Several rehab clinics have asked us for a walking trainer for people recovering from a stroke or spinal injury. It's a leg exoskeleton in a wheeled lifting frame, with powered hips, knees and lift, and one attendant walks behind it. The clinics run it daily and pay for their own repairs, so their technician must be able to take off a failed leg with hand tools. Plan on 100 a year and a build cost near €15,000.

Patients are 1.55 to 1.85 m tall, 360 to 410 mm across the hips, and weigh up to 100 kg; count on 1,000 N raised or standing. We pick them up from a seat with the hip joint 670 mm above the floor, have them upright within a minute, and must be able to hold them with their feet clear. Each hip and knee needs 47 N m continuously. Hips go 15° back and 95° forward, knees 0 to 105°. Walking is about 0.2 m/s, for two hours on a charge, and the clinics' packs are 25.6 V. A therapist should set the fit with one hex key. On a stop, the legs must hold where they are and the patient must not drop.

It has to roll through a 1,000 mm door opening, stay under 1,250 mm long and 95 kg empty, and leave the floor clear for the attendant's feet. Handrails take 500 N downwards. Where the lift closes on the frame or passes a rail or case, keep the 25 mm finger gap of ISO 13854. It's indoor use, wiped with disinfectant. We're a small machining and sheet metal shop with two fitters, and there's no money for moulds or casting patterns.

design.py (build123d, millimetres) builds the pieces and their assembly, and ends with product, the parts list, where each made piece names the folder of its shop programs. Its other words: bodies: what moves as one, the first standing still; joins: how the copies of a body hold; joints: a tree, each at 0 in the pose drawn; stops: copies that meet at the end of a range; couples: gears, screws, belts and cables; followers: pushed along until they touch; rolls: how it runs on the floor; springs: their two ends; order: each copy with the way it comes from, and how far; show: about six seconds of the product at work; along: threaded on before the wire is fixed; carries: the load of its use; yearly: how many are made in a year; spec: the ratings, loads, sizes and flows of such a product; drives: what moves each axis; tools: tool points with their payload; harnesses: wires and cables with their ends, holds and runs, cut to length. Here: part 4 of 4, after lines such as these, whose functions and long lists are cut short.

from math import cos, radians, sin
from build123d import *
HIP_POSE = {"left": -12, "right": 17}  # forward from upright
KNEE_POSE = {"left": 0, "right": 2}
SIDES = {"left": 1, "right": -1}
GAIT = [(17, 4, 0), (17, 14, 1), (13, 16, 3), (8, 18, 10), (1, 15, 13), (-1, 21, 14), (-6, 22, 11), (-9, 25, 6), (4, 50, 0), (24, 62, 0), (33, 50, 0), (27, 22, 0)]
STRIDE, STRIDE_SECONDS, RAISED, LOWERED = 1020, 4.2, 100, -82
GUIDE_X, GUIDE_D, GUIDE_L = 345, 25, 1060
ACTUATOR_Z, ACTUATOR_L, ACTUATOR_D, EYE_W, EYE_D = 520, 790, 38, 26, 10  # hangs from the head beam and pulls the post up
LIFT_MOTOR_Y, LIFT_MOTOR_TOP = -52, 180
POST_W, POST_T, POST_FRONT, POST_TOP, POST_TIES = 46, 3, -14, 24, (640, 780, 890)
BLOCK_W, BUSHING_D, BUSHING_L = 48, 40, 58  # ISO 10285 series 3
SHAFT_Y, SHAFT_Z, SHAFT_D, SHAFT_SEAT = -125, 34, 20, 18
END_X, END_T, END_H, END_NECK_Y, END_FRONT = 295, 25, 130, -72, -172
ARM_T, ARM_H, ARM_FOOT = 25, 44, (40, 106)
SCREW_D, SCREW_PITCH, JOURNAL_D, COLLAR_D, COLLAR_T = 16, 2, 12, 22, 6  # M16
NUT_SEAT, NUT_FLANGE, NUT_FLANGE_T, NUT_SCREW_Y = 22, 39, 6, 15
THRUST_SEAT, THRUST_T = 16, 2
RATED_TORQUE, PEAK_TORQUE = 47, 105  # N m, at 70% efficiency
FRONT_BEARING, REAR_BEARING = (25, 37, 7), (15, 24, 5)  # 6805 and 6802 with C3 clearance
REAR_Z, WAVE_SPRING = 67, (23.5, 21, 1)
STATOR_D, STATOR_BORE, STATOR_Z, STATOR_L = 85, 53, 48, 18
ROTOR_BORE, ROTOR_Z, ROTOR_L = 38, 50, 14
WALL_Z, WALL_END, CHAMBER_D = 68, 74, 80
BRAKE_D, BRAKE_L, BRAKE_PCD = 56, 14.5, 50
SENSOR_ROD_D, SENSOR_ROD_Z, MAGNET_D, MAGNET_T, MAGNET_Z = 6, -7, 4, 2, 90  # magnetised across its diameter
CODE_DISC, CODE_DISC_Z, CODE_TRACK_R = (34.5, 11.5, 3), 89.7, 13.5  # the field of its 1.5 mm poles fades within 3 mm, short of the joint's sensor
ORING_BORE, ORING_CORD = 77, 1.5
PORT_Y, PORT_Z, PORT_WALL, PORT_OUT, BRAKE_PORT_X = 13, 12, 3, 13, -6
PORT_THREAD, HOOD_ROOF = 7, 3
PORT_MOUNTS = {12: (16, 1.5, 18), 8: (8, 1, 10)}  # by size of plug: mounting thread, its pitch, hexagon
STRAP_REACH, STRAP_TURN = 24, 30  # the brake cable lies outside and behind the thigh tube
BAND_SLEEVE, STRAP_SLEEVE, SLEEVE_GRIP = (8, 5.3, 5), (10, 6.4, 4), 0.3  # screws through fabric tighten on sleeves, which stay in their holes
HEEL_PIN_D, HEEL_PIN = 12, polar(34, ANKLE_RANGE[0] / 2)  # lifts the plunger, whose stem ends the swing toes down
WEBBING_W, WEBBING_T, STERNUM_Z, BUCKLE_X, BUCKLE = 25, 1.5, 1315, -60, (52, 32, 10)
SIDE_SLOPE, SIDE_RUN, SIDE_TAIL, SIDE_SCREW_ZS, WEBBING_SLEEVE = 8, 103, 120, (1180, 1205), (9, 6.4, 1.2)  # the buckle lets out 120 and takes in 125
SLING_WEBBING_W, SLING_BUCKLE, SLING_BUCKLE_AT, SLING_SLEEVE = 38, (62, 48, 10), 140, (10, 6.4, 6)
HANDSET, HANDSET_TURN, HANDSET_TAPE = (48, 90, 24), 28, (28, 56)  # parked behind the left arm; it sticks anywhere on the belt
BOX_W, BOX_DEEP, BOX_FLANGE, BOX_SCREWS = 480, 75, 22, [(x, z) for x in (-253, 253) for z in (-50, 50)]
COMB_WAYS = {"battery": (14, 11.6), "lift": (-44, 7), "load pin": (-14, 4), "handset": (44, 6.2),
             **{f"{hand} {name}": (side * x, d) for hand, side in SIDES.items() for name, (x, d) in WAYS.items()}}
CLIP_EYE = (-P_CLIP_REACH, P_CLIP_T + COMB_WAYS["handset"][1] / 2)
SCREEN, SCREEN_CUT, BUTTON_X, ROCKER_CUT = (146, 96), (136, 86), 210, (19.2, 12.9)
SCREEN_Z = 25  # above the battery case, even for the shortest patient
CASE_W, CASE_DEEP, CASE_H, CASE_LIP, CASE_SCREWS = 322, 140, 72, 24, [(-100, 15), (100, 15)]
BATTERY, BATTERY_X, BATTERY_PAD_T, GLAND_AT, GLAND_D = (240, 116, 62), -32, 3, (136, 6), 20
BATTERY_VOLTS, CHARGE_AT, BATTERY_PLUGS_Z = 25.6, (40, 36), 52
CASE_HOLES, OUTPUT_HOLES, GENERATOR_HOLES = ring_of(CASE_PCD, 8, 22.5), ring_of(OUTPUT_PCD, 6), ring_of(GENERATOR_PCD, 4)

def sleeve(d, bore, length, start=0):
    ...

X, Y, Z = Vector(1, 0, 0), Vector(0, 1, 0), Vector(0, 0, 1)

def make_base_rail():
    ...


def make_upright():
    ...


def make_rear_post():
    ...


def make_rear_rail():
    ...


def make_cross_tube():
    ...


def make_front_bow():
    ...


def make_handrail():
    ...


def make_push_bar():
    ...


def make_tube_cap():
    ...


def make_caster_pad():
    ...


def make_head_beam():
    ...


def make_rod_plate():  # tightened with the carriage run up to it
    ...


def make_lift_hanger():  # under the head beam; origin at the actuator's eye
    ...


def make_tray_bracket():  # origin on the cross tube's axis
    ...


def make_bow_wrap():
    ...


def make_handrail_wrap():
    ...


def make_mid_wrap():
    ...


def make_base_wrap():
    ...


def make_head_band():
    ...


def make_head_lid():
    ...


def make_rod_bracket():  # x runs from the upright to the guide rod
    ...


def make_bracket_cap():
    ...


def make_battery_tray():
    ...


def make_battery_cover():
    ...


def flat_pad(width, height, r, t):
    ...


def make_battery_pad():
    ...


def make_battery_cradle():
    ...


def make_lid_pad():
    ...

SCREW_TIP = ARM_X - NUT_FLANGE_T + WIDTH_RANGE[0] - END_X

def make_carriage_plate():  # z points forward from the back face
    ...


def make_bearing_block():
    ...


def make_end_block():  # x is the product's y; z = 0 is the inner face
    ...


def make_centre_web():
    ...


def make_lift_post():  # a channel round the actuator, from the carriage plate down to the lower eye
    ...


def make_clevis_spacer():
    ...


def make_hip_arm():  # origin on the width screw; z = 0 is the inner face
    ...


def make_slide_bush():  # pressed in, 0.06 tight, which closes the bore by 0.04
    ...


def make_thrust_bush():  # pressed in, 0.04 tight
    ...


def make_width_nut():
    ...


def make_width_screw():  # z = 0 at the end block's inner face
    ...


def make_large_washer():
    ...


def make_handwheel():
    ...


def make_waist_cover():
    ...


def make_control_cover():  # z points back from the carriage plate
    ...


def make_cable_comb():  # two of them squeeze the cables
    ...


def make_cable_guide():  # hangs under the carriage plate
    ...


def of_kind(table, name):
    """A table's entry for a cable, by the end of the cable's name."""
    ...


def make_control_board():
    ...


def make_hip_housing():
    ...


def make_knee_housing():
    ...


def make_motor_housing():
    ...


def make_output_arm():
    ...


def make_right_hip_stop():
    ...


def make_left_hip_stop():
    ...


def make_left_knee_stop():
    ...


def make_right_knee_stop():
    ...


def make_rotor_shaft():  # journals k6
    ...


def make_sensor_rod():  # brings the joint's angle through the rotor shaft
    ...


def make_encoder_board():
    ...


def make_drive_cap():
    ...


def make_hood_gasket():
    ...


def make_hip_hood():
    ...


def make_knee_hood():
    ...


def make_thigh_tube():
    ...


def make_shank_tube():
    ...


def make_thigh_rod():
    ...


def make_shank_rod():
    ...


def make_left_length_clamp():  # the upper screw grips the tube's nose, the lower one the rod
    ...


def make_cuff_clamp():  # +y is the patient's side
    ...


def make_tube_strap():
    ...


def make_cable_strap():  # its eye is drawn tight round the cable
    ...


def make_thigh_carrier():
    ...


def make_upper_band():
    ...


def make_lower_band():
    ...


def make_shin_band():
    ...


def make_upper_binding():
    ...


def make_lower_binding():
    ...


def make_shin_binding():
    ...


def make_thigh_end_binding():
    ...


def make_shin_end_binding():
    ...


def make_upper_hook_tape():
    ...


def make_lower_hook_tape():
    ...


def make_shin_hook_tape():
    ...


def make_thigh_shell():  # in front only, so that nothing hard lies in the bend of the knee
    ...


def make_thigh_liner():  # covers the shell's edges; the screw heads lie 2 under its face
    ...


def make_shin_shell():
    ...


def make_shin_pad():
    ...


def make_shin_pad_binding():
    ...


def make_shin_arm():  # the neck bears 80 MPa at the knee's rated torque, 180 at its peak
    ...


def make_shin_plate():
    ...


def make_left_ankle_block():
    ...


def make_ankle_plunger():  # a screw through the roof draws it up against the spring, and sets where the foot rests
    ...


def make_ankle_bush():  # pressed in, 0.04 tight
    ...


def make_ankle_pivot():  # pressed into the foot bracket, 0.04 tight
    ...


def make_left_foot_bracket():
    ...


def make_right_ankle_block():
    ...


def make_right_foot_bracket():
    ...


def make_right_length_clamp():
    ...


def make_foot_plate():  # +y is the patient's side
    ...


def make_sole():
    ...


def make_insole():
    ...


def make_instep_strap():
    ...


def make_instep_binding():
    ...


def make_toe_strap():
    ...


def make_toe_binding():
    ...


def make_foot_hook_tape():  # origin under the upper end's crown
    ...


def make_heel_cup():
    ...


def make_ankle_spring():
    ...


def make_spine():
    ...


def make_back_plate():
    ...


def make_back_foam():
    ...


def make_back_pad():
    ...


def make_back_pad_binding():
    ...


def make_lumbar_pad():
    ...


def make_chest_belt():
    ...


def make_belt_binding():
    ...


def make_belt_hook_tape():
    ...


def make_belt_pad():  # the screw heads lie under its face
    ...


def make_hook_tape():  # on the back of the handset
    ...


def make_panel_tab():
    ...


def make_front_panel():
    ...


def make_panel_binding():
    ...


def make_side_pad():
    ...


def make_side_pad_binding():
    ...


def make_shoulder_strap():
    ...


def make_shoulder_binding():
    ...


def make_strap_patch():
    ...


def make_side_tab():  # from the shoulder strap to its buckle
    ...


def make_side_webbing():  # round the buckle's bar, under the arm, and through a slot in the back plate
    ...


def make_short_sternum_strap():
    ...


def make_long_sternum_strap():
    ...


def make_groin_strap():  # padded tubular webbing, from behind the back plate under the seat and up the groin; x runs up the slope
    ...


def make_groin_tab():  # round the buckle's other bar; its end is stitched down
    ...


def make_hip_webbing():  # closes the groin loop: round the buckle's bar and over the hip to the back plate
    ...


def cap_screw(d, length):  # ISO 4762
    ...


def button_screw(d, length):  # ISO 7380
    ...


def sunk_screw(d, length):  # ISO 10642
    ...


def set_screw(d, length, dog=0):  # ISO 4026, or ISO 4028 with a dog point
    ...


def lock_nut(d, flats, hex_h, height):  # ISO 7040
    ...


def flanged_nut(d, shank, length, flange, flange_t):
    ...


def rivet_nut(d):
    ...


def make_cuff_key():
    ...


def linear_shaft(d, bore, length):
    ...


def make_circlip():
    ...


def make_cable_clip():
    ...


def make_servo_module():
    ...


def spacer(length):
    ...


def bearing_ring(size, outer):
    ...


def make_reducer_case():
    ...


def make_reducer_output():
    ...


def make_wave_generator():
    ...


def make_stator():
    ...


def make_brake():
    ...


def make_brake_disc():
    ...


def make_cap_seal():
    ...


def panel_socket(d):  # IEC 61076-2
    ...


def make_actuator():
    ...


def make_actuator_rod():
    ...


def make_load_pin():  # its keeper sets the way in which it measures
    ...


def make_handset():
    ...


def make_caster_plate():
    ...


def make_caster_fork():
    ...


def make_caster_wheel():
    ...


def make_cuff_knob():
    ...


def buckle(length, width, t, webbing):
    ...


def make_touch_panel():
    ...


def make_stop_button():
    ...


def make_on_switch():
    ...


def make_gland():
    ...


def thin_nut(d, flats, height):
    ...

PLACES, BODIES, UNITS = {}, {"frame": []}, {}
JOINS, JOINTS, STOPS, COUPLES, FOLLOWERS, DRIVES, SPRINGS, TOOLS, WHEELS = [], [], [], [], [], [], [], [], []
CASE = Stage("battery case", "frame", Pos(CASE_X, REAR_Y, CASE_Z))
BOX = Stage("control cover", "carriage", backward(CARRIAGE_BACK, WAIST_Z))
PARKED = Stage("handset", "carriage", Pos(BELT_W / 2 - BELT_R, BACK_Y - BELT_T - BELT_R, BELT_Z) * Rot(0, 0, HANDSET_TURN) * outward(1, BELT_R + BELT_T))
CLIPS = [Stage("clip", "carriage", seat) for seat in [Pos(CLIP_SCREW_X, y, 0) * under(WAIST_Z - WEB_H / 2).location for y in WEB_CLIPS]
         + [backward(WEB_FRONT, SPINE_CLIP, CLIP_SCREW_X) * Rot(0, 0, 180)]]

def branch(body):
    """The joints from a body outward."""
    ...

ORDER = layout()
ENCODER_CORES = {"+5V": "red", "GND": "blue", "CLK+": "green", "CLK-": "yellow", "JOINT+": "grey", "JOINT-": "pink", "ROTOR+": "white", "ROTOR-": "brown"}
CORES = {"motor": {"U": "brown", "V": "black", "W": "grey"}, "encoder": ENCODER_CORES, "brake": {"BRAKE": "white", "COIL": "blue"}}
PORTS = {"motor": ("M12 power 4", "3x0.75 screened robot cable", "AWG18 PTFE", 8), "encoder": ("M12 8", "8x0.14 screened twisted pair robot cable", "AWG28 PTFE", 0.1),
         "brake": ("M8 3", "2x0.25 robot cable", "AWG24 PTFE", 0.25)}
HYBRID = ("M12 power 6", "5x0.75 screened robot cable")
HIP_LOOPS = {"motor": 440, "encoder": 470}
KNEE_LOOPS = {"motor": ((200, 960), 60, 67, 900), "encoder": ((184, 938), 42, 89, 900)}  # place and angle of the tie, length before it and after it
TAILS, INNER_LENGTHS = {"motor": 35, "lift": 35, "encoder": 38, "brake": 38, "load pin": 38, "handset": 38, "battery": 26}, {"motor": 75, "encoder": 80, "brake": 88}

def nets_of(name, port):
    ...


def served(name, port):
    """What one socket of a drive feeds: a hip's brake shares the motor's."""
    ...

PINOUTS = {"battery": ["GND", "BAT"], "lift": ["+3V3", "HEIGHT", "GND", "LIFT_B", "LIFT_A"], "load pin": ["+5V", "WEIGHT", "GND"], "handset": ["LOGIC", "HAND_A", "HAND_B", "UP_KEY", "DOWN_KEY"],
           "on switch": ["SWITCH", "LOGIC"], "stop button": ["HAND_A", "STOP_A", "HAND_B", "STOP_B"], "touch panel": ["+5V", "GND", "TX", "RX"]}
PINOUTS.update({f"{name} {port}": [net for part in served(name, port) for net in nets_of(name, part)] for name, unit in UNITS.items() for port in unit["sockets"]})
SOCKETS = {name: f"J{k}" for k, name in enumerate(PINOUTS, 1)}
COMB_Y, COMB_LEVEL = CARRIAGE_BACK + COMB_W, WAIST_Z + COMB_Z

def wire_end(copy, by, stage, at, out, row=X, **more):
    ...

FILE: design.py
def header(name):
    return {"board": "Control board-1", "ref": SOCKETS[name]}


def combed(name, end, way, **holds):
    """The run from the control board through the comb to a unit."""
    return {"name": f"{name.capitalize()} cable", "after": "Cable comb-1", "ends": {"board": {**header(name), "out": [0, 0, -1], "keyed": "by its place in the comb"}, "unit": end},
            "holds": {"comb": {"by": "Cable comb-2", "at": [COMB_WAYS[name][0], COMB_Y, COMB_LEVEL], "along": [0, 0, -1], "after": "Cable comb-2"}, **holds},
            "runs": [["board", of_kind(TAILS, name), "comb", *way, "unit"]]}


def cable(name, end, kind, cores, way, **holds):
    """Cores are (colour, amps), from pin 1."""
    cores = [[net, str(k), str(k), *core] for k, (net, core) in enumerate(zip(PINOUTS[name], cores), 1)]
    return {**combed(name, end, way, **holds), "cables": [{"kind": kind, "d": COMB_WAYS[name][1], "from": "board", "to": "unit", "cores": cores}]}


def ties(name, copy, points, out, along):
    """Cable ties at points on one face of a piece."""
    clear = out * (COMB_WAYS[name][1] / 2 + 0.2)
    return {f"tie{k}": {"tie": copy, "at": list(Vector(point) + clear), "along": list(along)} for k, point in enumerate(points, 1)}


def leg_cable(name, port):
    side, unit, holds = SIDES[name.split()[0]], UNITS[name], {}
    (copy, seat), parts, x = unit["sockets"][port], served(name, port), COMB_WAYS[f"{name} {port}"][0]
    plug, kind = HYBRID if len(parts) > 1 else PORTS[port][:2]
    if port == "brake":
        strap, place = unit["strap"]
        holds["strap"] = {"by": strap, "at": place.point(0, -STRAP_REACH, 0), "along": place.way(-Z)}
        way = [620, [x + side * 20, 0, 880], [side * 200, -130, 880], [side * 240, -245, 915], "strap", 273, place.point(side * 50, -85, -95)]
    elif "guide" in unit:
        (u, z), angle, short, long = KNEE_LOOPS[port]
        holds["guide"] = {"tie": unit["guide"], "at": [side * u, COMB_Y, z], "along": [side * sin(radians(angle)), 0, -cos(radians(angle))]}
        way = [short, "guide", long, [side * (u + 100), 90, 820], [side * (u + 100), 110, 660], seat.point(0, 0, 150)]
    else:
        way = [HIP_LOOPS[port], [x + side * 40, -5, 945], [x + side * 150, -130, 990]]
    cores = [(colour, PORTS[part][3]) for part in parts for colour in CORES[part].values()]
    return cable(f"{name} {port}", wire_end(copy, plug, seat, (0, 0, PORT_OUT), Z), kind, cores, way, **holds)


def leads(name, after, first, second, nets, size, colours, amps, length, points=()):
    return {"name": f"{name.capitalize()} leads", "after": after, "ends": {"a": first, "b": second}, "runs": [["a", length, *points, "b"]],
            "wires": [[net, f"a.{k}", f"b.{k}", f"{size} {colour}", amps] for k, (net, colour) in enumerate(zip(nets, colours), 1)]}


def drive_leads(name, port):
    """Inside a drive: through the window in the motor housing to a socket in the hood."""
    unit, (_, _, size, amps) = UNITS[name], PORTS[port]
    stage, (copy, seat), nets = unit["stage"], unit["sockets"].get(port, unit["sockets"]["motor"]), nets_of(name, port)
    row = -2 if port == "motor" else 0 if port in unit["sockets"] else 3
    if port == "encoder":
        source, way, nets = {"board": unit["board"], "ref": "J1"}, [(0, 27, 94), (0, 36, 80), (0, 48, 80)], [a if a == b else f"{a}>{b}" for a, b in zip(ENCODER_CORES, nets)]
    elif port == "motor":
        source, way = wire_end(unit["stator"], "lead", stage, (0, STATOR_D / 2, STATOR_Z + STATOR_L - 3), Y), []
    else:
        source, way = wire_end(unit["brake"], "lead", stage, (0, BRAKE_D / 2, WALL_END + 1.5), Y), []
    back = wire_end(copy, "lead" if port == "encoder" else "solder", seat, (row, 0, -PORT_THREAD), -Z, Y, pitch=0.9 if port == "encoder" else 2.5)
    return leads(f"{name} {port}", unit["wired"] if port == "encoder" else unit["open"], source, back, nets, size, CORES[port].values(), amps, INNER_LENGTHS[port], [stage.point(*p) for p in way])


def cover_leads(name, copy, by, at, colours, amps, **more):
    return leads(name, "Cable comb-2", header(name), wire_end(copy, by, BOX, at, -Z, **more), PINOUTS[name], "AWG22", colours.split(), amps, 148)


HARNESSES = [drive_leads(name, port) for name in UNITS for port in CORES] + [leg_cable(name, port) for name, unit in UNITS.items() for port in unit["sockets"]]
BATTERY_END = BATTERY_X + BATTERY[0] / 2
BATTERY_CABLE = combed("battery", wire_end("Battery-1", "XT90", CASE, (BATTERY_END, GLAND_AT[1], BATTERY_PLUGS_Z), X, Y, fitted_in_place=True), [],
                       gland={"by": "Gland-1", "at": CASE.point(*GLAND_AT, -12), "along": [0, 0, 1]})
BATTERY_CABLE["runs"] = [{"via": ["board", TAILS["battery"], "comb", 760, [70, 100, 640], [140, 200, 660], "gland", 80, "unit"], "cover": "sleeve"}]

BATTERY_CABLE["wires"] = [[net, f"board.{k}", f"unit.{k}", f"6 mm2 silicone {colour}", 40] for k, (net, colour) in enumerate(zip(PINOUTS["battery"], ("black", "red")), 1)]
HARNESSES += [
    BATTERY_CABLE,
    cable("lift", {"on": "Lift actuator-1", "by": "lead", "at": [-14, LIFT_MOTOR_Y + 14, ACTUATOR_Z + LIFT_MOTOR_TOP], "out": [0, 0, 1]}, "5x0.75 cable",
          [("red", 0.01), ("yellow", 0.01), ("black", 0.01), ("blue", 5), ("brown", 5)], [150, "tie1", 111, "tie2", 90],
          **ties("lift", "Lift post-1", [(-POST_W / 2, -9, z) for z in POST_TIES[:0:-1]], -X, -Z)),
    cable("load pin", {"on": "Load pin-1", "by": "lead", "at": [-POST_W / 2 - 8, 0, ACTUATOR_Z + 9], "out": [0, 0, 1]}, "3x0.14 screened cable",
          [("brown", 0.02), ("green", 0.01), ("white", 0.02)], [150, "tie1", 111, "tie2", 141, "tie3", 114],
          **ties("load pin", "Lift post-1", [(-POST_W / 2, 3, z) for z in POST_TIES[::-1]], -X, -Z)),
    cable("handset", wire_end("Handset-1", "lead", PARKED, (0, HANDSET[1] / 2, HANDSET[2] / 2), Y), "5x0.5 robot cable",
          [("brown", 1.2), ("black", 1.1), ("grey", 0.1), ("white", 0.01), ("blue", 0.01)],
          [195, [35, 15, 955], "clip1", 101, "clip2", 175, [18, -198, 1060], "clip3", 670, [110, -150, 1300], [240, -190, 1290]],
          **{f"clip{k}": {"by": f"Cable clip-{k}", "at": clip.point(CLIP_EYE[0], 0, CLIP_EYE[1]), "along": clip.way(Y), "after": f"Cable clip-{k}"} for k, clip in enumerate(CLIPS, 1)}),
    leads("charge", "Battery-1", wire_end("Battery-1", "XT30", CASE, (BATTERY_END, CHARGE_AT[0], BATTERY_PLUGS_Z), X, Y),
          wire_end("Charge socket-1", "solder", CASE, (CASE_W / 2 - PORT_THREAD, *CHARGE_AT), -X, Y, pitch=4), ["GND", "CHARGE"], "AWG18 silicone", ("black", "red"), 3, 65),
    cover_leads("on switch", "On switch-1", "spade 4.8", (-BUTTON_X, 0, BOX_DEEP - 17), "red orange", 1.8, pitch=7),
    cover_leads("stop button", "Stop button-1", "solder", (BUTTON_X, 0, BOX_DEEP - 24), "orange yellow blue violet", 1.1, pitch=4),
    cover_leads("touch panel", "Touch panel-1", "JST XH 4", (-55, SCREEN_Z - 36, BOX_DEEP - 18), "red black white green", 0.4),
]

# ======== Pieces
ROSE, COPPER, STEEL, DARK, SILVER = "#d9a584 anodised aluminium", "#c48a70 paint", "brushed stainless steel", "#6b6b68 anodised aluminium", "anodised aluminium"
CLOTH, TAPE, BLACK_CLOTH, FOAM = "#c4c5bd fabric", "#4c4c4c fabric", "#1c1c1c fabric", "#f6f4ec foam"
INOX, ALU, HARD_ALU, SHEET_ALU, BRONZE = "stainless steel 304", "aluminium 6061-T6", "aluminium 7075-T6", "aluminium 5052-H32", "phosphor bronze"
TOUGH_STEEL = "alloy steel 42CrMo4"  # bought quenched and tempered
MADE = [
    (INOX, STEEL, "Base rail, Upright, Rear post, Rear rail, Cross tube, Front bow, Handrail, Push bar, Tube cap, Caster pad, Head beam, Lift hanger, Tray bracket, Battery tray"),
    (INOX, STEEL, "Rod plate, Clevis spacer, Large washer"),
    (TOUGH_STEEL, "nickel", "Left hip stop, Right hip stop, Left knee stop, Right knee stop, Ankle pivot, Ankle plunger"),
    (TOUGH_STEEL, "chrome", "Thigh rod, Shank rod"),
    ("stainless steel 303", "stainless steel", "Width screw, Rotor shaft"),
    (SHEET_ALU, COPPER, "Head band, Head lid"),
    (SHEET_ALU, "#2a2a2c paint", "Waist cover, Control cover, Battery cover, Cable guide"),
    (SHEET_ALU, SILVER, "Lift post"),
    (ALU, "#b98270 anodised aluminium", "Rod bracket, Bracket cap"),
    (ALU, DARK, "Carriage plate, Bearing block, End block, Centre web, Spine"),
    (ALU, "black anodised aluminium", "Back plate"),
    (HARD_ALU, "black anodised aluminium", "Foot plate"),
    (ALU, SILVER, "Hip arm, Drive cap"),
    (ALU, ROSE, "Thigh tube, Shank tube, Cuff clamp, Thigh carrier, Shin plate"),
    (HARD_ALU, ROSE, "Left length clamp, Right length clamp, Shin arm"),
    (HARD_ALU, ROSE, "Hip housing, Knee housing, Motor housing, Output arm, Left ankle block, Right ankle block, Left foot bracket, Right foot bracket"),
    (BRONZE, "bronze", "Slide bush, Thrust bush, Width nut, Ankle bush"),
    ("brass C360", "brass", "Sensor rod"),
    ("spring steel", "zinc steel", "Ankle spring"),
    ("acetal (POM)", "black plastic", "Handwheel, Cable comb"),
    ("PA12", "black plastic", "Hip hood, Knee hood"),
    ("PP", "white plastic", "Thigh shell, Shin shell"),
    ("FR4", "green", "Encoder board, Control board"),
    ("rubber", "black rubber", "Sole"),
    ("foam", "black foam", "Insole, Battery pad, Battery cradle, Lid pad, Back foam, Hood gasket"),
    ("foam", FOAM, "Base wrap, Bow wrap, Mid wrap, Handrail wrap"),
    ("fabric", CLOTH, "Upper band, Lower band, Shin band, Shin pad, Instep strap, Toe strap, Back pad, Chest belt, Front panel, Side pad, Shoulder strap"),
    ("fabric", CLOTH, "Side webbing, Side tab, Short sternum strap, Long sternum strap, Thigh liner, Belt pad, Groin strap, Groin tab, Hip webbing"),
    ("fabric", TAPE, "Upper binding, Lower binding, Shin binding, Shin pad binding, Instep binding, Toe binding, Back pad binding, Belt binding, Panel binding"),
    ("fabric", TAPE, "Side pad binding, Shoulder binding, Thigh end binding, Shin end binding, Panel tab, Strap patch"),
    ("fabric", TAPE, "Hook tape, Upper hook tape, Lower hook tape, Shin hook tape, Foot hook tape, Belt hook tape"),
    ("fabric", BLACK_CLOTH, "Heel cup, Lumbar pad, Cable strap, Tube strap"),
]


def thread(male, d, pitch, first, last, at=(0, 0)):
    return {"male": male, "d": d, "pitch": pitch, "from": [*at, first], "to": [*at, last]}


def bought(name, material, finish, grams, *threads):
    return {"bought": name, "material": material, "finish": finish, "grams": grams, **({"threads": list(threads)} if threads else {})}


REDUCER = "strain wave reducer unit, flat size 25, 100:1, with crossed roller output bearing and lip seal, 47 N m rated, 110 N m peak"
MOTOR = "frameless servo motor 85 x 18, 24 V 8 A, 0.7 N m at 2500 rpm, 1.5 N m peak at 17 A"
BRAKE = "spring-applied holding brake 56 x 14.5, 24 V 6 W, 1.3 N m"
ACTUATOR = "self-locking linear actuator 24 V 5 A, 3 kN pull, stroke 500, with backup nut, limit switches, position potentiometer and manual lowering"
CASTER = "medical swivel castor 100 x 32 with top plate and foot brake, 100 kg"
STANDARDS = {"Cap screw": "ISO4762", "Button screw": "ISO7380", "Sunk screw": "ISO10642", "Set screw": "ISO4026", "Lock nut": "ISO7040", "Dowel": "ISO2338", "Clinch nut": "CLINCH"}
PIECES = {name: {"folder": name.lower().replace(" ", "_"), "material": material, "finish": finish} for material, finish, names in MADE for name in names.split(", ")}
PIECES["Width screw"]["threads"] = [thread(True, SCREW_D, SCREW_PITCH, SCREW_TIP, -THRUST_T - COLLAR_T - 5)]
PIECES["Width nut"]["threads"] = [thread(False, SCREW_D, SCREW_PITCH, NUT_FLANGE_T, -ARM_T)]
PIECES.update({name: {"bought": f"{STANDARDS[name.rpartition(' ')[0]]} {name.split()[-1]}"} for name in PLACES if name.rpartition(" ")[0] in STANDARDS})
PIECES.update({f"Spacer M3x{n}": bought(f"hexagon spacer M3 x {n}, male and female", "brass", "nickel", round(0.15 * n, 1), thread(True, 3, 0.5, 0, -6), thread(False, 3, 0.5, n, n - 6)) for n in (8, 10, 20)})
PIECES.update({
    "Reducer case": bought(REDUCER, "steel", "steel", 690),
    "Reducer output": bought(REDUCER, "steel", "steel", 390, *(thread(False, 6, 1, 0, 12, at) for at in OUTPUT_HOLES)),
    "Wave generator": bought(REDUCER, "steel", "steel", 110),
    "Motor stator": bought(MOTOR, "steel", "copper", 300),
    "Motor rotor": bought(MOTOR, "steel", "blackened steel", 95),
    "Brake": bought(BRAKE, "steel", "blackened steel", 140),
    "Brake disc": bought(BRAKE, "steel", "steel", 20),
    "Front bearing outer": {"bought": "BEARING 6805"},
    "Front bearing inner": {"bought": "BEARING 6805"},
    "Rear bearing outer": {"bought": "BEARING 6802"},
    "Rear bearing inner": {"bought": "BEARING 6802"},
    "Wave spring": {**bought("bearing preload wave spring 23.5 x 21, 20 N at 1 high, 2.4 free", "spring steel", "stainless steel", 0.3), "flexible": True},
    "Output magnet": bought(f"encoder magnet {MAGNET_D} x {MAGNET_T}, diametric", "steel", "nickel", 0.2),
    "Rotor magnet ring": bought("two-track nonius magnetic code disc 34.5 x 11.5 x 3, 32 and 31 pole pairs, on a steel carrier", "steel", "blackened steel", 14),
    "Cap seal": {"bought": f"ORING {ORING_BORE}x{ORING_CORD}"},
    "Motor socket": bought("M12 power panel socket, 4 pins, 63 V 16 A", "brass", "black plastic", 14, thread(True, *PORT_MOUNTS[12][:2], 0, -PORT_THREAD)),
    "Hybrid socket": bought("M12 power panel socket, 6 pins, M-coded, 8 A", "brass", "black plastic", 14, thread(True, *PORT_MOUNTS[12][:2], 0, -PORT_THREAD)),
    "Encoder socket": bought("M12 panel socket, 8 pins, A-coded", "brass", "black plastic", 12, thread(True, *PORT_MOUNTS[12][:2], 0, -PORT_THREAD)),
    "Brake socket": bought("M8 panel socket, 3 pins, 4 A", "brass", "black plastic", 6, thread(True, *PORT_MOUNTS[8][:2], 0, -PORT_THREAD)),
    "Charge socket": bought("M12 power panel socket, L-coded, 63 V 16 A", "brass", "black plastic", 14, thread(True, *PORT_MOUNTS[12][:2], 0, -PORT_THREAD)),
    "Socket nut M16": bought("panel nut M16 x 1.5", "brass", "nickel", 2.8, thread(False, *PORT_MOUNTS[12][:2], 0, 3)),
    "Socket nut M8": bought("panel nut M8 x 1", "brass", "nickel", 0.6, thread(False, 8, 1, 0, 2)),
    "Lift actuator": bought(ACTUATOR, "aluminium", "grey paint", 2300),
    "Lift actuator rod": bought(ACTUATOR, "steel", "chrome", 750),
    "Load pin": bought("load measuring pin 10 mm, 3 kN, with keeper and M10 end, 5 V, output 0.5 to 4.5 V", "steel", "stainless steel", 65, thread(True, 10, 1.5, 2 - POST_W, -POST_W - 14)),
    "Guide rod": bought(f"hardened hollow linear shaft 25 h6 x 15 x {GUIDE_L}, hard chromed", "steel", "chrome", 2610),
    "Width shaft": bought(f"hardened hollow linear shaft 20 h6 x 12 x {2 * (END_X + SHAFT_SEAT)}, hard chromed", "steel", "chrome", 990),
    "Ball bushing": bought("self-aligning linear ball bushing 25 x 40 x 58, sealed, ten rows, 6.7 kN", "steel", "steel", 130),
    "Circlip": {**bought("internal circlip DIN 472 40 x 1.75", "spring steel", "blackened steel", 5), "flexible": True},
    "Caster plate": bought(CASTER, "steel", "zinc steel", 200),
    "Caster fork": bought(CASTER, "PA6", "#c9cbcc plastic", 230),
    "Caster wheel": bought(CASTER, "PA6", "#7b7d7c plastic", 220),
    "Rivet nut M4": bought("blind rivet nut M4 x 10, thin countersunk head, grip 0.5 to 2.5", "steel", "stainless steel", 1.2, thread(False, 4, 0.7, 0, -10)),
    "Rivet nut M6": bought("blind rivet nut M6 x 14, thin countersunk head, grip 0.5 to 3", "steel", "stainless steel", 3.8, thread(False, 6, 1, 0, -14)),
    "Sealing screw": bought("button head sealing screw M3 x 6 with O-ring under the head", "steel", "stainless steel", 0.5, thread(True, 3, 0.5, 0, -6)),
    "Cuff key": bought("parallel key DIN 6885 A 4 x 4 x 25", "steel", "stainless steel", 3),
    "Band sleeve": bought("spacer sleeve 8 x 5.3 x 5", "brass", "nickel", 1.2),
    "Strap sleeve": bought("spacer sleeve 10 x 6.4 x 4", "brass", "nickel", 1.6),
    "Webbing sleeve": bought("spacer ring 9 x 6.4 x 1.2", "brass", "nickel", 0.3),
    "Sling sleeve": bought("spacer sleeve 10 x 6.4 x 6", "brass", "nickel", 2.4),
    "Key screw": bought("dog point set screw ISO 4028 M6 x 10 with locking patch", "steel", "stainless steel", 1.5, thread(True, 6, 1, 0, -7)),
    "Cuff knob": bought("clamping knob 22 with stud M5 x 16", "steel", "black plastic", 11, thread(True, 5, 0.8, 0, -16)),
    "Shin screw": {"bought": "ISO4762 M6x25", "finish": "blackened steel"},
    "Tee nut M6": bought("tee nut M6 x 8", "steel", "zinc steel", 4, thread(False, 6, 1, 1.5, -8)),
    "Buckle": bought("side release buckle with ladder lock for 25 mm webbing", "acetal (POM)", "black plastic", 10),
    "Sling buckle": bought("metal quick release harness buckle with adjuster for 38 mm webbing, 9 kN", "aluminium", "anodised aluminium", 70),
    "Handset": bought("corded handset with emergency stop switch, two NC contacts 24 V 3 A, and up and down keys", "ABS", "#e8c51c plastic", 90),
    "Battery": bought("LiFePO4 battery pack 25.6 V 12 Ah, 45 A, 90 A for 10 s, with protection board, thermistor, 50 A fuse and XT90 load socket, 5 A fuse and XT30 charge socket",
                      "ABS", "#2f5fa8 plastic", 2900),
    "Servo module": bought("solder-in servo drive module 24 V, 10 A, 20 A peak, CANopen, two SSI inputs, two safe torque off inputs, with heat sink", "aluminium", "black anodised aluminium", 35),
    "Touch panel": bought("5 inch serial touch panel 5 V 2 W with adhesive gasket", "ABS", "black plastic", 180),
    "Stop button": bought("emergency stop switch 22 mm, two NC contacts 24 V 3 A, twist to release", "PA6", "red plastic", 35, thread(True, 22, 1, 0, -12)),
    "Stop button nut": bought("panel nut M22 x 1", "PA6", "black plastic", 2, thread(False, 22, 1, 0, 5)),
    "On switch": {"bought": "SWITCH rocker"},
    "Gland": bought("cable gland M20 x 1.5, for 7 to 13 mm", "PA6", "black plastic", 10, thread(True, GLAND_D, 1.5, 0, -8)),
    "Gland nut": bought("gland lock nut M20 x 1.5", "PA6", "black plastic", 2, thread(False, GLAND_D, 1.5, 0, 5)),
    "Cable clip": bought("P-clip for 6 mm cable, 10 wide, for M4", "PA6", "black plastic", 1),
})


def gait(k):
    """Both legs at one phase of the stored gait, the left half a cycle after the right."""
    move = {}
    for hand, phase in (("right", k), ("left", k + len(GAIT) // 2)):
        hip, knee, ankle = GAIT[phase % len(GAIT)]
        move.update({f"{hand} hip": hip - HIP_POSE[hand], f"{hand} knee": knee - KNEE_POSE[hand], f"{hand} ankle": ankle})
    return move


SHOW = [{"move": {"lift": RAISED}, "seconds": 1}, {"move": {"lift": 0, **gait(0)}, "seconds": 0.8}, {"move": {"lift": LOWERED}, "seconds": 0.8}]
SHOW += [{"move": {"roll": STRIDE * k / len(GAIT), **gait(k)}, "seconds": STRIDE_SECONDS / len(GAIT), "steady": True} for k in range(1, len(GAIT) + 1)]


def copies(name, piece):
    return [place * piece for place in PLACES[name]]


if __name__ == "__main__":
    assembly = Compound(children=[
        *copies("Base rail", make_base_rail()),  # Base rail
        *copies("Caster pad", make_caster_pad()),  # Caster pad
        *copies("Upright", make_upright()),  # Upright
        *copies("Rear post", make_rear_post()),  # Rear post
        *copies("Rear rail", make_rear_rail()),  # Rear rail
        *copies("Front bow", make_front_bow()),  # Front bow
        *copies("Handrail", make_handrail()),  # Handrail
        *copies("Tube cap", make_tube_cap()),  # Tube cap
        *copies("Cross tube", make_cross_tube()),  # Cross tube
        *copies("Head beam", make_head_beam()),  # Head beam
        *copies("Push bar", make_push_bar()),  # Push bar
        *copies("Rod plate", make_rod_plate()),  # Rod plate
        *copies("Tray bracket", make_tray_bracket()),  # Tray bracket
        *copies("Lift post", make_lift_post()),  # Lift post
        *copies("Lift hanger", make_lift_hanger()),  # Lift hanger
        *copies("Battery tray", make_battery_tray()),  # Battery tray
        *copies("Rod bracket", make_rod_bracket()),  # Rod bracket
        *copies("Bracket cap", make_bracket_cap()),  # Bracket cap
        *copies("Centre web", make_centre_web()),  # Centre web
        *copies("Hip arm", make_hip_arm()),  # Hip arm
        *copies("Slide bush", make_slide_bush()),  # Slide bush
        *copies("Width nut", make_width_nut()),  # Width nut
        *copies("Width screw", make_width_screw()),  # Width screw
        *copies("Large washer", make_large_washer()),  # Large washer
        *copies("End block", make_end_block()),  # End block
        *copies("Thrust bush", make_thrust_bush()),  # Thrust bush
        *copies("Handwheel", make_handwheel()),  # Handwheel
        *copies("Carriage plate", make_carriage_plate()),  # Carriage plate
        *copies("Bearing block", make_bearing_block()),  # Bearing block
        *copies("Clevis spacer", make_clevis_spacer()),  # Clevis spacer
        *copies("Waist cover", make_waist_cover()),  # Waist cover
        *copies("Head band", make_head_band()),  # Head band
        *copies("Head lid", make_head_lid()),  # Head lid
        *copies("Thigh tube", make_thigh_tube()),  # Thigh tube
        *copies("Cuff clamp", make_cuff_clamp()),  # Cuff clamp
        *copies("Output arm", make_output_arm()),  # Output arm
        *copies("Sensor rod", make_sensor_rod()),  # Sensor rod
        *copies("Hip housing", make_hip_housing()),  # Hip housing
        *copies("Rotor shaft", make_rotor_shaft()),  # Rotor shaft
        *copies("Left hip stop", make_left_hip_stop()),  # Left hip stop
        *copies("Right hip stop", make_right_hip_stop()),  # Right hip stop
        *copies("Motor housing", make_motor_housing()),  # Motor housing
        *copies("Hip hood", make_hip_hood()),  # Hip hood
        *copies("Hood gasket", make_hood_gasket()),  # Hood gasket
        *copies("Encoder board", make_encoder_board()),  # Encoder board
        *copies("Drive cap", make_drive_cap()),  # Drive cap
        *copies("Shank tube", make_shank_tube()),  # Shank tube
        *copies("Knee housing", make_knee_housing()),  # Knee housing
        *copies("Left knee stop", make_left_knee_stop()),  # Left knee stop
        *copies("Right knee stop", make_right_knee_stop()),  # Right knee stop
        *copies("Knee hood", make_knee_hood()),  # Knee hood
        *copies("Thigh rod", make_thigh_rod()),  # Thigh rod
        *copies("Left length clamp", make_left_length_clamp()),  # Left length clamp
        *copies("Left ankle block", make_left_ankle_block()),  # Left ankle block
        *copies("Ankle bush", make_ankle_bush()),  # Ankle bush
        *copies("Shank rod", make_shank_rod()),  # Shank rod
        *copies("Foot plate", make_foot_plate()),  # Foot plate
        *copies("Instep strap", make_instep_strap()),  # Instep strap
        *copies("Instep binding", make_instep_binding()),  # Instep binding
        *copies("Toe strap", make_toe_strap()),  # Toe strap
        *copies("Toe binding", make_toe_binding()),  # Toe binding
        *copies("Sole", make_sole()),  # Sole
        *copies("Left foot bracket", make_left_foot_bracket()),  # Left foot bracket
        *copies("Ankle pivot", make_ankle_pivot()),  # Ankle pivot
        *copies("Insole", make_insole()),  # Insole
        *copies("Heel cup", make_heel_cup()),  # Heel cup
        *copies("Ankle spring", make_ankle_spring()),  # Ankle spring
        *copies("Ankle plunger", make_ankle_plunger()),  # Ankle plunger
        *copies("Foot hook tape", make_foot_hook_tape()),  # Foot hook tape
        *copies("Thigh carrier", make_thigh_carrier()),  # Thigh carrier
        *copies("Upper band", make_upper_band()),  # Upper band
        *copies("Upper binding", make_upper_binding()),  # Upper binding
        *copies("Hook tape", make_hook_tape()),  # Hook tape
        *copies("Upper hook tape", make_upper_hook_tape()),  # Upper hook tape
        *copies("Lower hook tape", make_lower_hook_tape()),  # Lower hook tape
        *copies("Shin hook tape", make_shin_hook_tape()),  # Shin hook tape
        *copies("Thigh end binding", make_thigh_end_binding()),  # Thigh end binding
        *copies("Shin end binding", make_shin_end_binding()),  # Shin end binding
        *copies("Thigh liner", make_thigh_liner()),  # Thigh liner
        *copies("Thigh shell", make_thigh_shell()),  # Thigh shell
        *copies("Lower band", make_lower_band()),  # Lower band
        *copies("Lower binding", make_lower_binding()),  # Lower binding
        *copies("Shin arm", make_shin_arm()),  # Shin arm
        *copies("Shin band", make_shin_band()),  # Shin band
        *copies("Shin binding", make_shin_binding()),  # Shin binding
        *copies("Shin shell", make_shin_shell()),  # Shin shell
        *copies("Shin pad", make_shin_pad()),  # Shin pad
        *copies("Shin pad binding", make_shin_pad_binding()),  # Shin pad binding
        *copies("Shin plate", make_shin_plate()),  # Shin plate
        *copies("Cable strap", make_cable_strap()),  # Cable strap
        *copies("Tube strap", make_tube_strap()),  # Tube strap
        *copies("Right length clamp", make_right_length_clamp()),  # Right length clamp
        *copies("Right ankle block", make_right_ankle_block()),  # Right ankle block
        *copies("Right foot bracket", make_right_foot_bracket()),  # Right foot bracket
        *copies("Battery cradle", make_battery_cradle()),  # Battery cradle
        *copies("Battery pad", make_battery_pad()),  # Battery pad
        *copies("Control board", make_control_board()),  # Control board
        *copies("Cable guide", make_cable_guide()),  # Cable guide
        *copies("Cable comb", make_cable_comb()),  # Cable comb
        *copies("Control cover", make_control_cover()),  # Control cover
        *copies("Battery cover", make_battery_cover()),  # Battery cover
        *copies("Lid pad", make_lid_pad()),  # Lid pad
        *copies("Spine", make_spine()),  # Spine
        *copies("Back plate", make_back_plate()),  # Back plate
        *copies("Lumbar pad", make_lumbar_pad()),  # Lumbar pad
        *copies("Back foam", make_back_foam()),  # Back foam
        *copies("Back pad", make_back_pad()),  # Back pad
        *copies("Back pad binding", make_back_pad_binding()),  # Back pad binding
        *copies("Chest belt", make_chest_belt()),  # Chest belt
        *copies("Belt binding", make_belt_binding()),  # Belt binding
        *copies("Belt hook tape", make_belt_hook_tape()),  # Belt hook tape
        *copies("Belt pad", make_belt_pad()),  # Belt pad
        *copies("Panel tab", make_panel_tab()),  # Panel tab
        *copies("Side pad", make_side_pad()),  # Side pad
        *copies("Side pad binding", make_side_pad_binding()),  # Side pad binding
        *copies("Front panel", make_front_panel()),  # Front panel
        *copies("Panel binding", make_panel_binding()),  # Panel binding
        *copies("Shoulder strap", make_shoulder_strap()),  # Shoulder strap
        *copies("Shoulder binding", make_shoulder_binding()),  # Shoulder binding
        *copies("Side webbing", make_side_webbing()),  # Side webbing
        *copies("Side tab", make_side_tab()),  # Side tab
        *copies("Strap patch", make_strap_patch()),  # Strap patch
        *copies("Groin strap", make_groin_strap()),  # Groin strap
        *copies("Groin tab", make_groin_tab()),  # Groin tab
        *copies("Hip webbing", make_hip_webbing()),  # Hip webbing
        *copies("Long sternum strap", make_long_sternum_strap()),  # Long sternum strap
        *copies("Short sternum strap", make_short_sternum_strap()),  # Short sternum strap
        *copies("Base wrap", make_base_wrap()),  # Base wrap
        *copies("Bow wrap", make_bow_wrap()),  # Bow wrap
        *copies("Mid wrap", make_mid_wrap()),  # Mid wrap
        *copies("Handrail wrap", make_handrail_wrap()),  # Handrail wrap
        *copies("Caster wheel", make_caster_wheel()),  # Caster wheel
        *copies("Caster plate", make_caster_plate()),  # Caster plate
        *copies("Caster fork", make_caster_fork()),  # Caster fork
        *copies("Width shaft", linear_shaft(SHAFT_D, 12, 2 * (END_X + SHAFT_SEAT))),  # Width shaft
        *copies("Ball bushing", sleeve(BUSHING_D, GUIDE_D + 0.04, BUSHING_L)),  # Ball bushing
        *copies("Circlip", make_circlip()),  # Circlip
        *copies("Guide rod", linear_shaft(GUIDE_D, 15, GUIDE_L)),  # Guide rod
        *copies("Lift actuator", make_actuator()),  # Lift actuator
        *copies("Lift actuator rod", make_actuator_rod()),  # Lift actuator rod
        *copies("Load pin", make_load_pin()),  # Load pin
        *copies("Rivet nut M4", rivet_nut(4)),  # Rivet nut M4
        *copies("Rivet nut M6", rivet_nut(6)),  # Rivet nut M6
        *copies("Cuff key", make_cuff_key()),  # Cuff key
        *copies("Output magnet", sleeve(MAGNET_D, 0, MAGNET_T)),  # Output magnet
        *copies("Front bearing outer", bearing_ring(FRONT_BEARING, True)),  # Front bearing outer
        *copies("Front bearing inner", bearing_ring(FRONT_BEARING, False)),  # Front bearing inner
        *copies("Motor rotor", sleeve(STATOR_BORE - 1, ROTOR_BORE, ROTOR_L, ROTOR_Z)),  # Motor rotor
        *copies("Reducer case", make_reducer_case()),  # Reducer case
        *copies("Reducer output", make_reducer_output()),  # Reducer output
        *copies("Wave generator", make_wave_generator()),  # Wave generator
        *copies("Rear bearing outer", bearing_ring(REAR_BEARING, True)),  # Rear bearing outer
        *copies("Rear bearing inner", bearing_ring(REAR_BEARING, False)),  # Rear bearing inner
        *copies("Motor stator", make_stator()),  # Motor stator
        *copies("Wave spring", sleeve(*WAVE_SPRING)),  # Wave spring
        *copies("Rotor magnet ring", sleeve(*CODE_DISC)),  # Rotor magnet ring
        *copies("Motor socket", panel_socket(12)),  # Motor socket
        *copies("Hybrid socket", panel_socket(12)),  # Hybrid socket
        *copies("Socket nut M16", thin_nut(16, 19, 3)),  # Socket nut M16
        *copies("Encoder socket", panel_socket(12)),  # Encoder socket
        *copies("Spacer M3x20", spacer(20)),  # Spacer M3x20
        *copies("Spacer M3x10", spacer(10)),  # Spacer M3x10
        *copies("Cap seal", make_cap_seal()),  # Cap seal
        *copies("Sealing screw", button_screw(3, 6)),  # Sealing screw
        *copies("Cuff knob", make_cuff_knob()),  # Cuff knob
        *copies("Brake", make_brake()),  # Brake
        *copies("Brake disc", make_brake_disc()),  # Brake disc
        *copies("Brake socket", panel_socket(8)),  # Brake socket
        *copies("Socket nut M8", thin_nut(8, 10, 2)),  # Socket nut M8
        *copies("Key screw", set_screw(6, 10, 3)),  # Key screw
        *copies("Band sleeve", sleeve(*BAND_SLEEVE)),  # Band sleeve
        *copies("Tee nut M6", flanged_nut(6, 8, 8, 19, 1.5)),  # Tee nut M6
        *copies("Shin screw", cap_screw(6, 25)),  # Shin screw
        *copies("Gland", make_gland()),  # Gland
        *copies("Gland nut", thin_nut(GLAND_D, 24, 5)),  # Gland nut
        *copies("Cable clip", make_cable_clip()),  # Cable clip
        *copies("Charge socket", panel_socket(12)),  # Charge socket
        *copies("Battery", flat_pad(*BATTERY[:2], 6, BATTERY[2])),  # Battery
        *copies("Spacer M3x8", spacer(8)),  # Spacer M3x8
        *copies("Servo module", make_servo_module()),  # Servo module
        *copies("Touch panel", make_touch_panel()),  # Touch panel
        *copies("On switch", make_on_switch()),  # On switch
        *copies("Stop button", make_stop_button()),  # Stop button
        *copies("Stop button nut", thin_nut(22, 27, 5)),  # Stop button nut
        *copies("Strap sleeve", sleeve(*STRAP_SLEEVE)),  # Strap sleeve
        *copies("Webbing sleeve", sleeve(*WEBBING_SLEEVE)),  # Webbing sleeve
        *copies("Sling sleeve", sleeve(*SLING_SLEEVE)),  # Sling sleeve
        *copies("Buckle", buckle(*BUCKLE, WEBBING_W)),  # Buckle
        *copies("Sling buckle", buckle(*SLING_BUCKLE, SLING_WEBBING_W)),  # Sling buckle
        *copies("Handset", make_handset()),  # Handset
        *copies("Button screw M3x6", button_screw(3, 6)),  # Button screw M3x6
        *copies("Button screw M3x8", button_screw(3, 8)),  # Button screw M3x8
        *copies("Button screw M4x10", button_screw(4, 10)),  # Button screw M4x10
        *copies("Button screw M4x12", button_screw(4, 12)),  # Button screw M4x12
        *copies("Button screw M4x16", button_screw(4, 16)),  # Button screw M4x16
        *copies("Button screw M4x6", button_screw(4, 6)),  # Button screw M4x6
        *copies("Button screw M5x14", button_screw(5, 14)),  # Button screw M5x14
        *copies("Button screw M6x10", button_screw(6, 10)),  # Button screw M6x10
        *copies("Button screw M6x12", button_screw(6, 12)),  # Button screw M6x12
        *copies("Button screw M6x14", button_screw(6, 14)),  # Button screw M6x14
        *copies("Button screw M6x16", button_screw(6, 16)),  # Button screw M6x16
        *copies("Button screw M6x20", button_screw(6, 20)),  # Button screw M6x20
        *copies("Button screw M6x35", button_screw(6, 35)),  # Button screw M6x35
        *copies("Cap screw M10x50", cap_screw(10, 50)),  # Cap screw M10x50
        *copies("Cap screw M3x12", cap_screw(3, 12)),  # Cap screw M3x12
        *copies("Cap screw M3x20", cap_screw(3, 20)),  # Cap screw M3x20
        *copies("Cap screw M4x14", cap_screw(4, 14)),  # Cap screw M4x14
        *copies("Cap screw M4x35", cap_screw(4, 35)),  # Cap screw M4x35
        *copies("Cap screw M4x40", cap_screw(4, 40)),  # Cap screw M4x40
        *copies("Cap screw M4x50", cap_screw(4, 50)),  # Cap screw M4x50
        *copies("Cap screw M5x16", cap_screw(5, 16)),  # Cap screw M5x16
        *copies("Cap screw M5x20", cap_screw(5, 20)),  # Cap screw M5x20
        *copies("Cap screw M6x12", cap_screw(6, 12)),  # Cap screw M6x12
        *copies("Cap screw M6x14", cap_screw(6, 14)),  # Cap screw M6x14
        *copies("Cap screw M6x20", cap_screw(6, 20)),  # Cap screw M6x20
        *copies("Cap screw M6x22", cap_screw(6, 22)),  # Cap screw M6x22
        *copies("Cap screw M8x30", cap_screw(8, 30)),  # Cap screw M8x30
        *copies("Clinch nut M4", flanged_nut(4, 5.4, 0.9, 7.9, 2)),  # Clinch nut M4
        *copies("Dowel 5x20", sleeve(5, 0, 20)),  # Dowel 5x20
        *copies("Dowel 6x30", sleeve(6, 0, 30)),  # Dowel 6x30
        *copies("Dowel 6x36", sleeve(6, 0, 36)),  # Dowel 6x36
        *copies("Dowel 12x40", sleeve(HEEL_PIN_D, 0, 40)),  # Dowel 12x40
        *copies("Lock nut M10", lock_nut(10, 16, 8.4, 11.4)),  # Lock nut M10
        *copies("Lock nut M6", lock_nut(6, 10, 5.2, 7)),  # Lock nut M6
        *copies("Set screw M6x8", set_screw(6, 8)),  # Set screw M6x8
        *copies("Sunk screw M6x16", sunk_screw(6, 16)),  # Sunk screw M6x16
        *copies("Sunk screw M8x30", sunk_screw(8, 30)),  # Sunk screw M8x30
    ])

product = {
    "name": "Lower limb rehabilitation exoskeleton in a wheeled lifting frame",
    "yearly": 100,
    "pieces": PIECES,
    "bodies": BODIES,
    "joins": JOINS,
    "joints": branch("frame"),
    "stops": STOPS,
    "couples": COUPLES,
    "followers": FOLLOWERS,
    "drives": DRIVES,
    "tools": TOOLS,
    "springs": SPRINGS,
    "harnesses": HARNESSES,
    "rolls": {"along": [0, -1, 0], "wheels": WHEELS},
    "order": ORDER,
    "carries": [{"on": [f"{piece}-1", f"{piece}-2"], "newtons": 1000} for piece in ("Groin strap", "Foot plate")],  # a 100 kg patient, raised or standing
    "show": SHOW,
    "spec": {
        "grams": 75000,
        "volts": BATTERY_VOLTS,
        "work": [{"drive": name, "by": "motor", "out": name, "travel": 60, "newtons": 40000, "rated": 1000 * RATED_TORQUE} for name in UNITS],
        "loads": [{"on": "Handrail-1", "newtons": 500, "way": [0, 0, -1]}, *({"joint": name, "newton_metres": RATED_TORQUE} for name in UNITS)],
    },
}
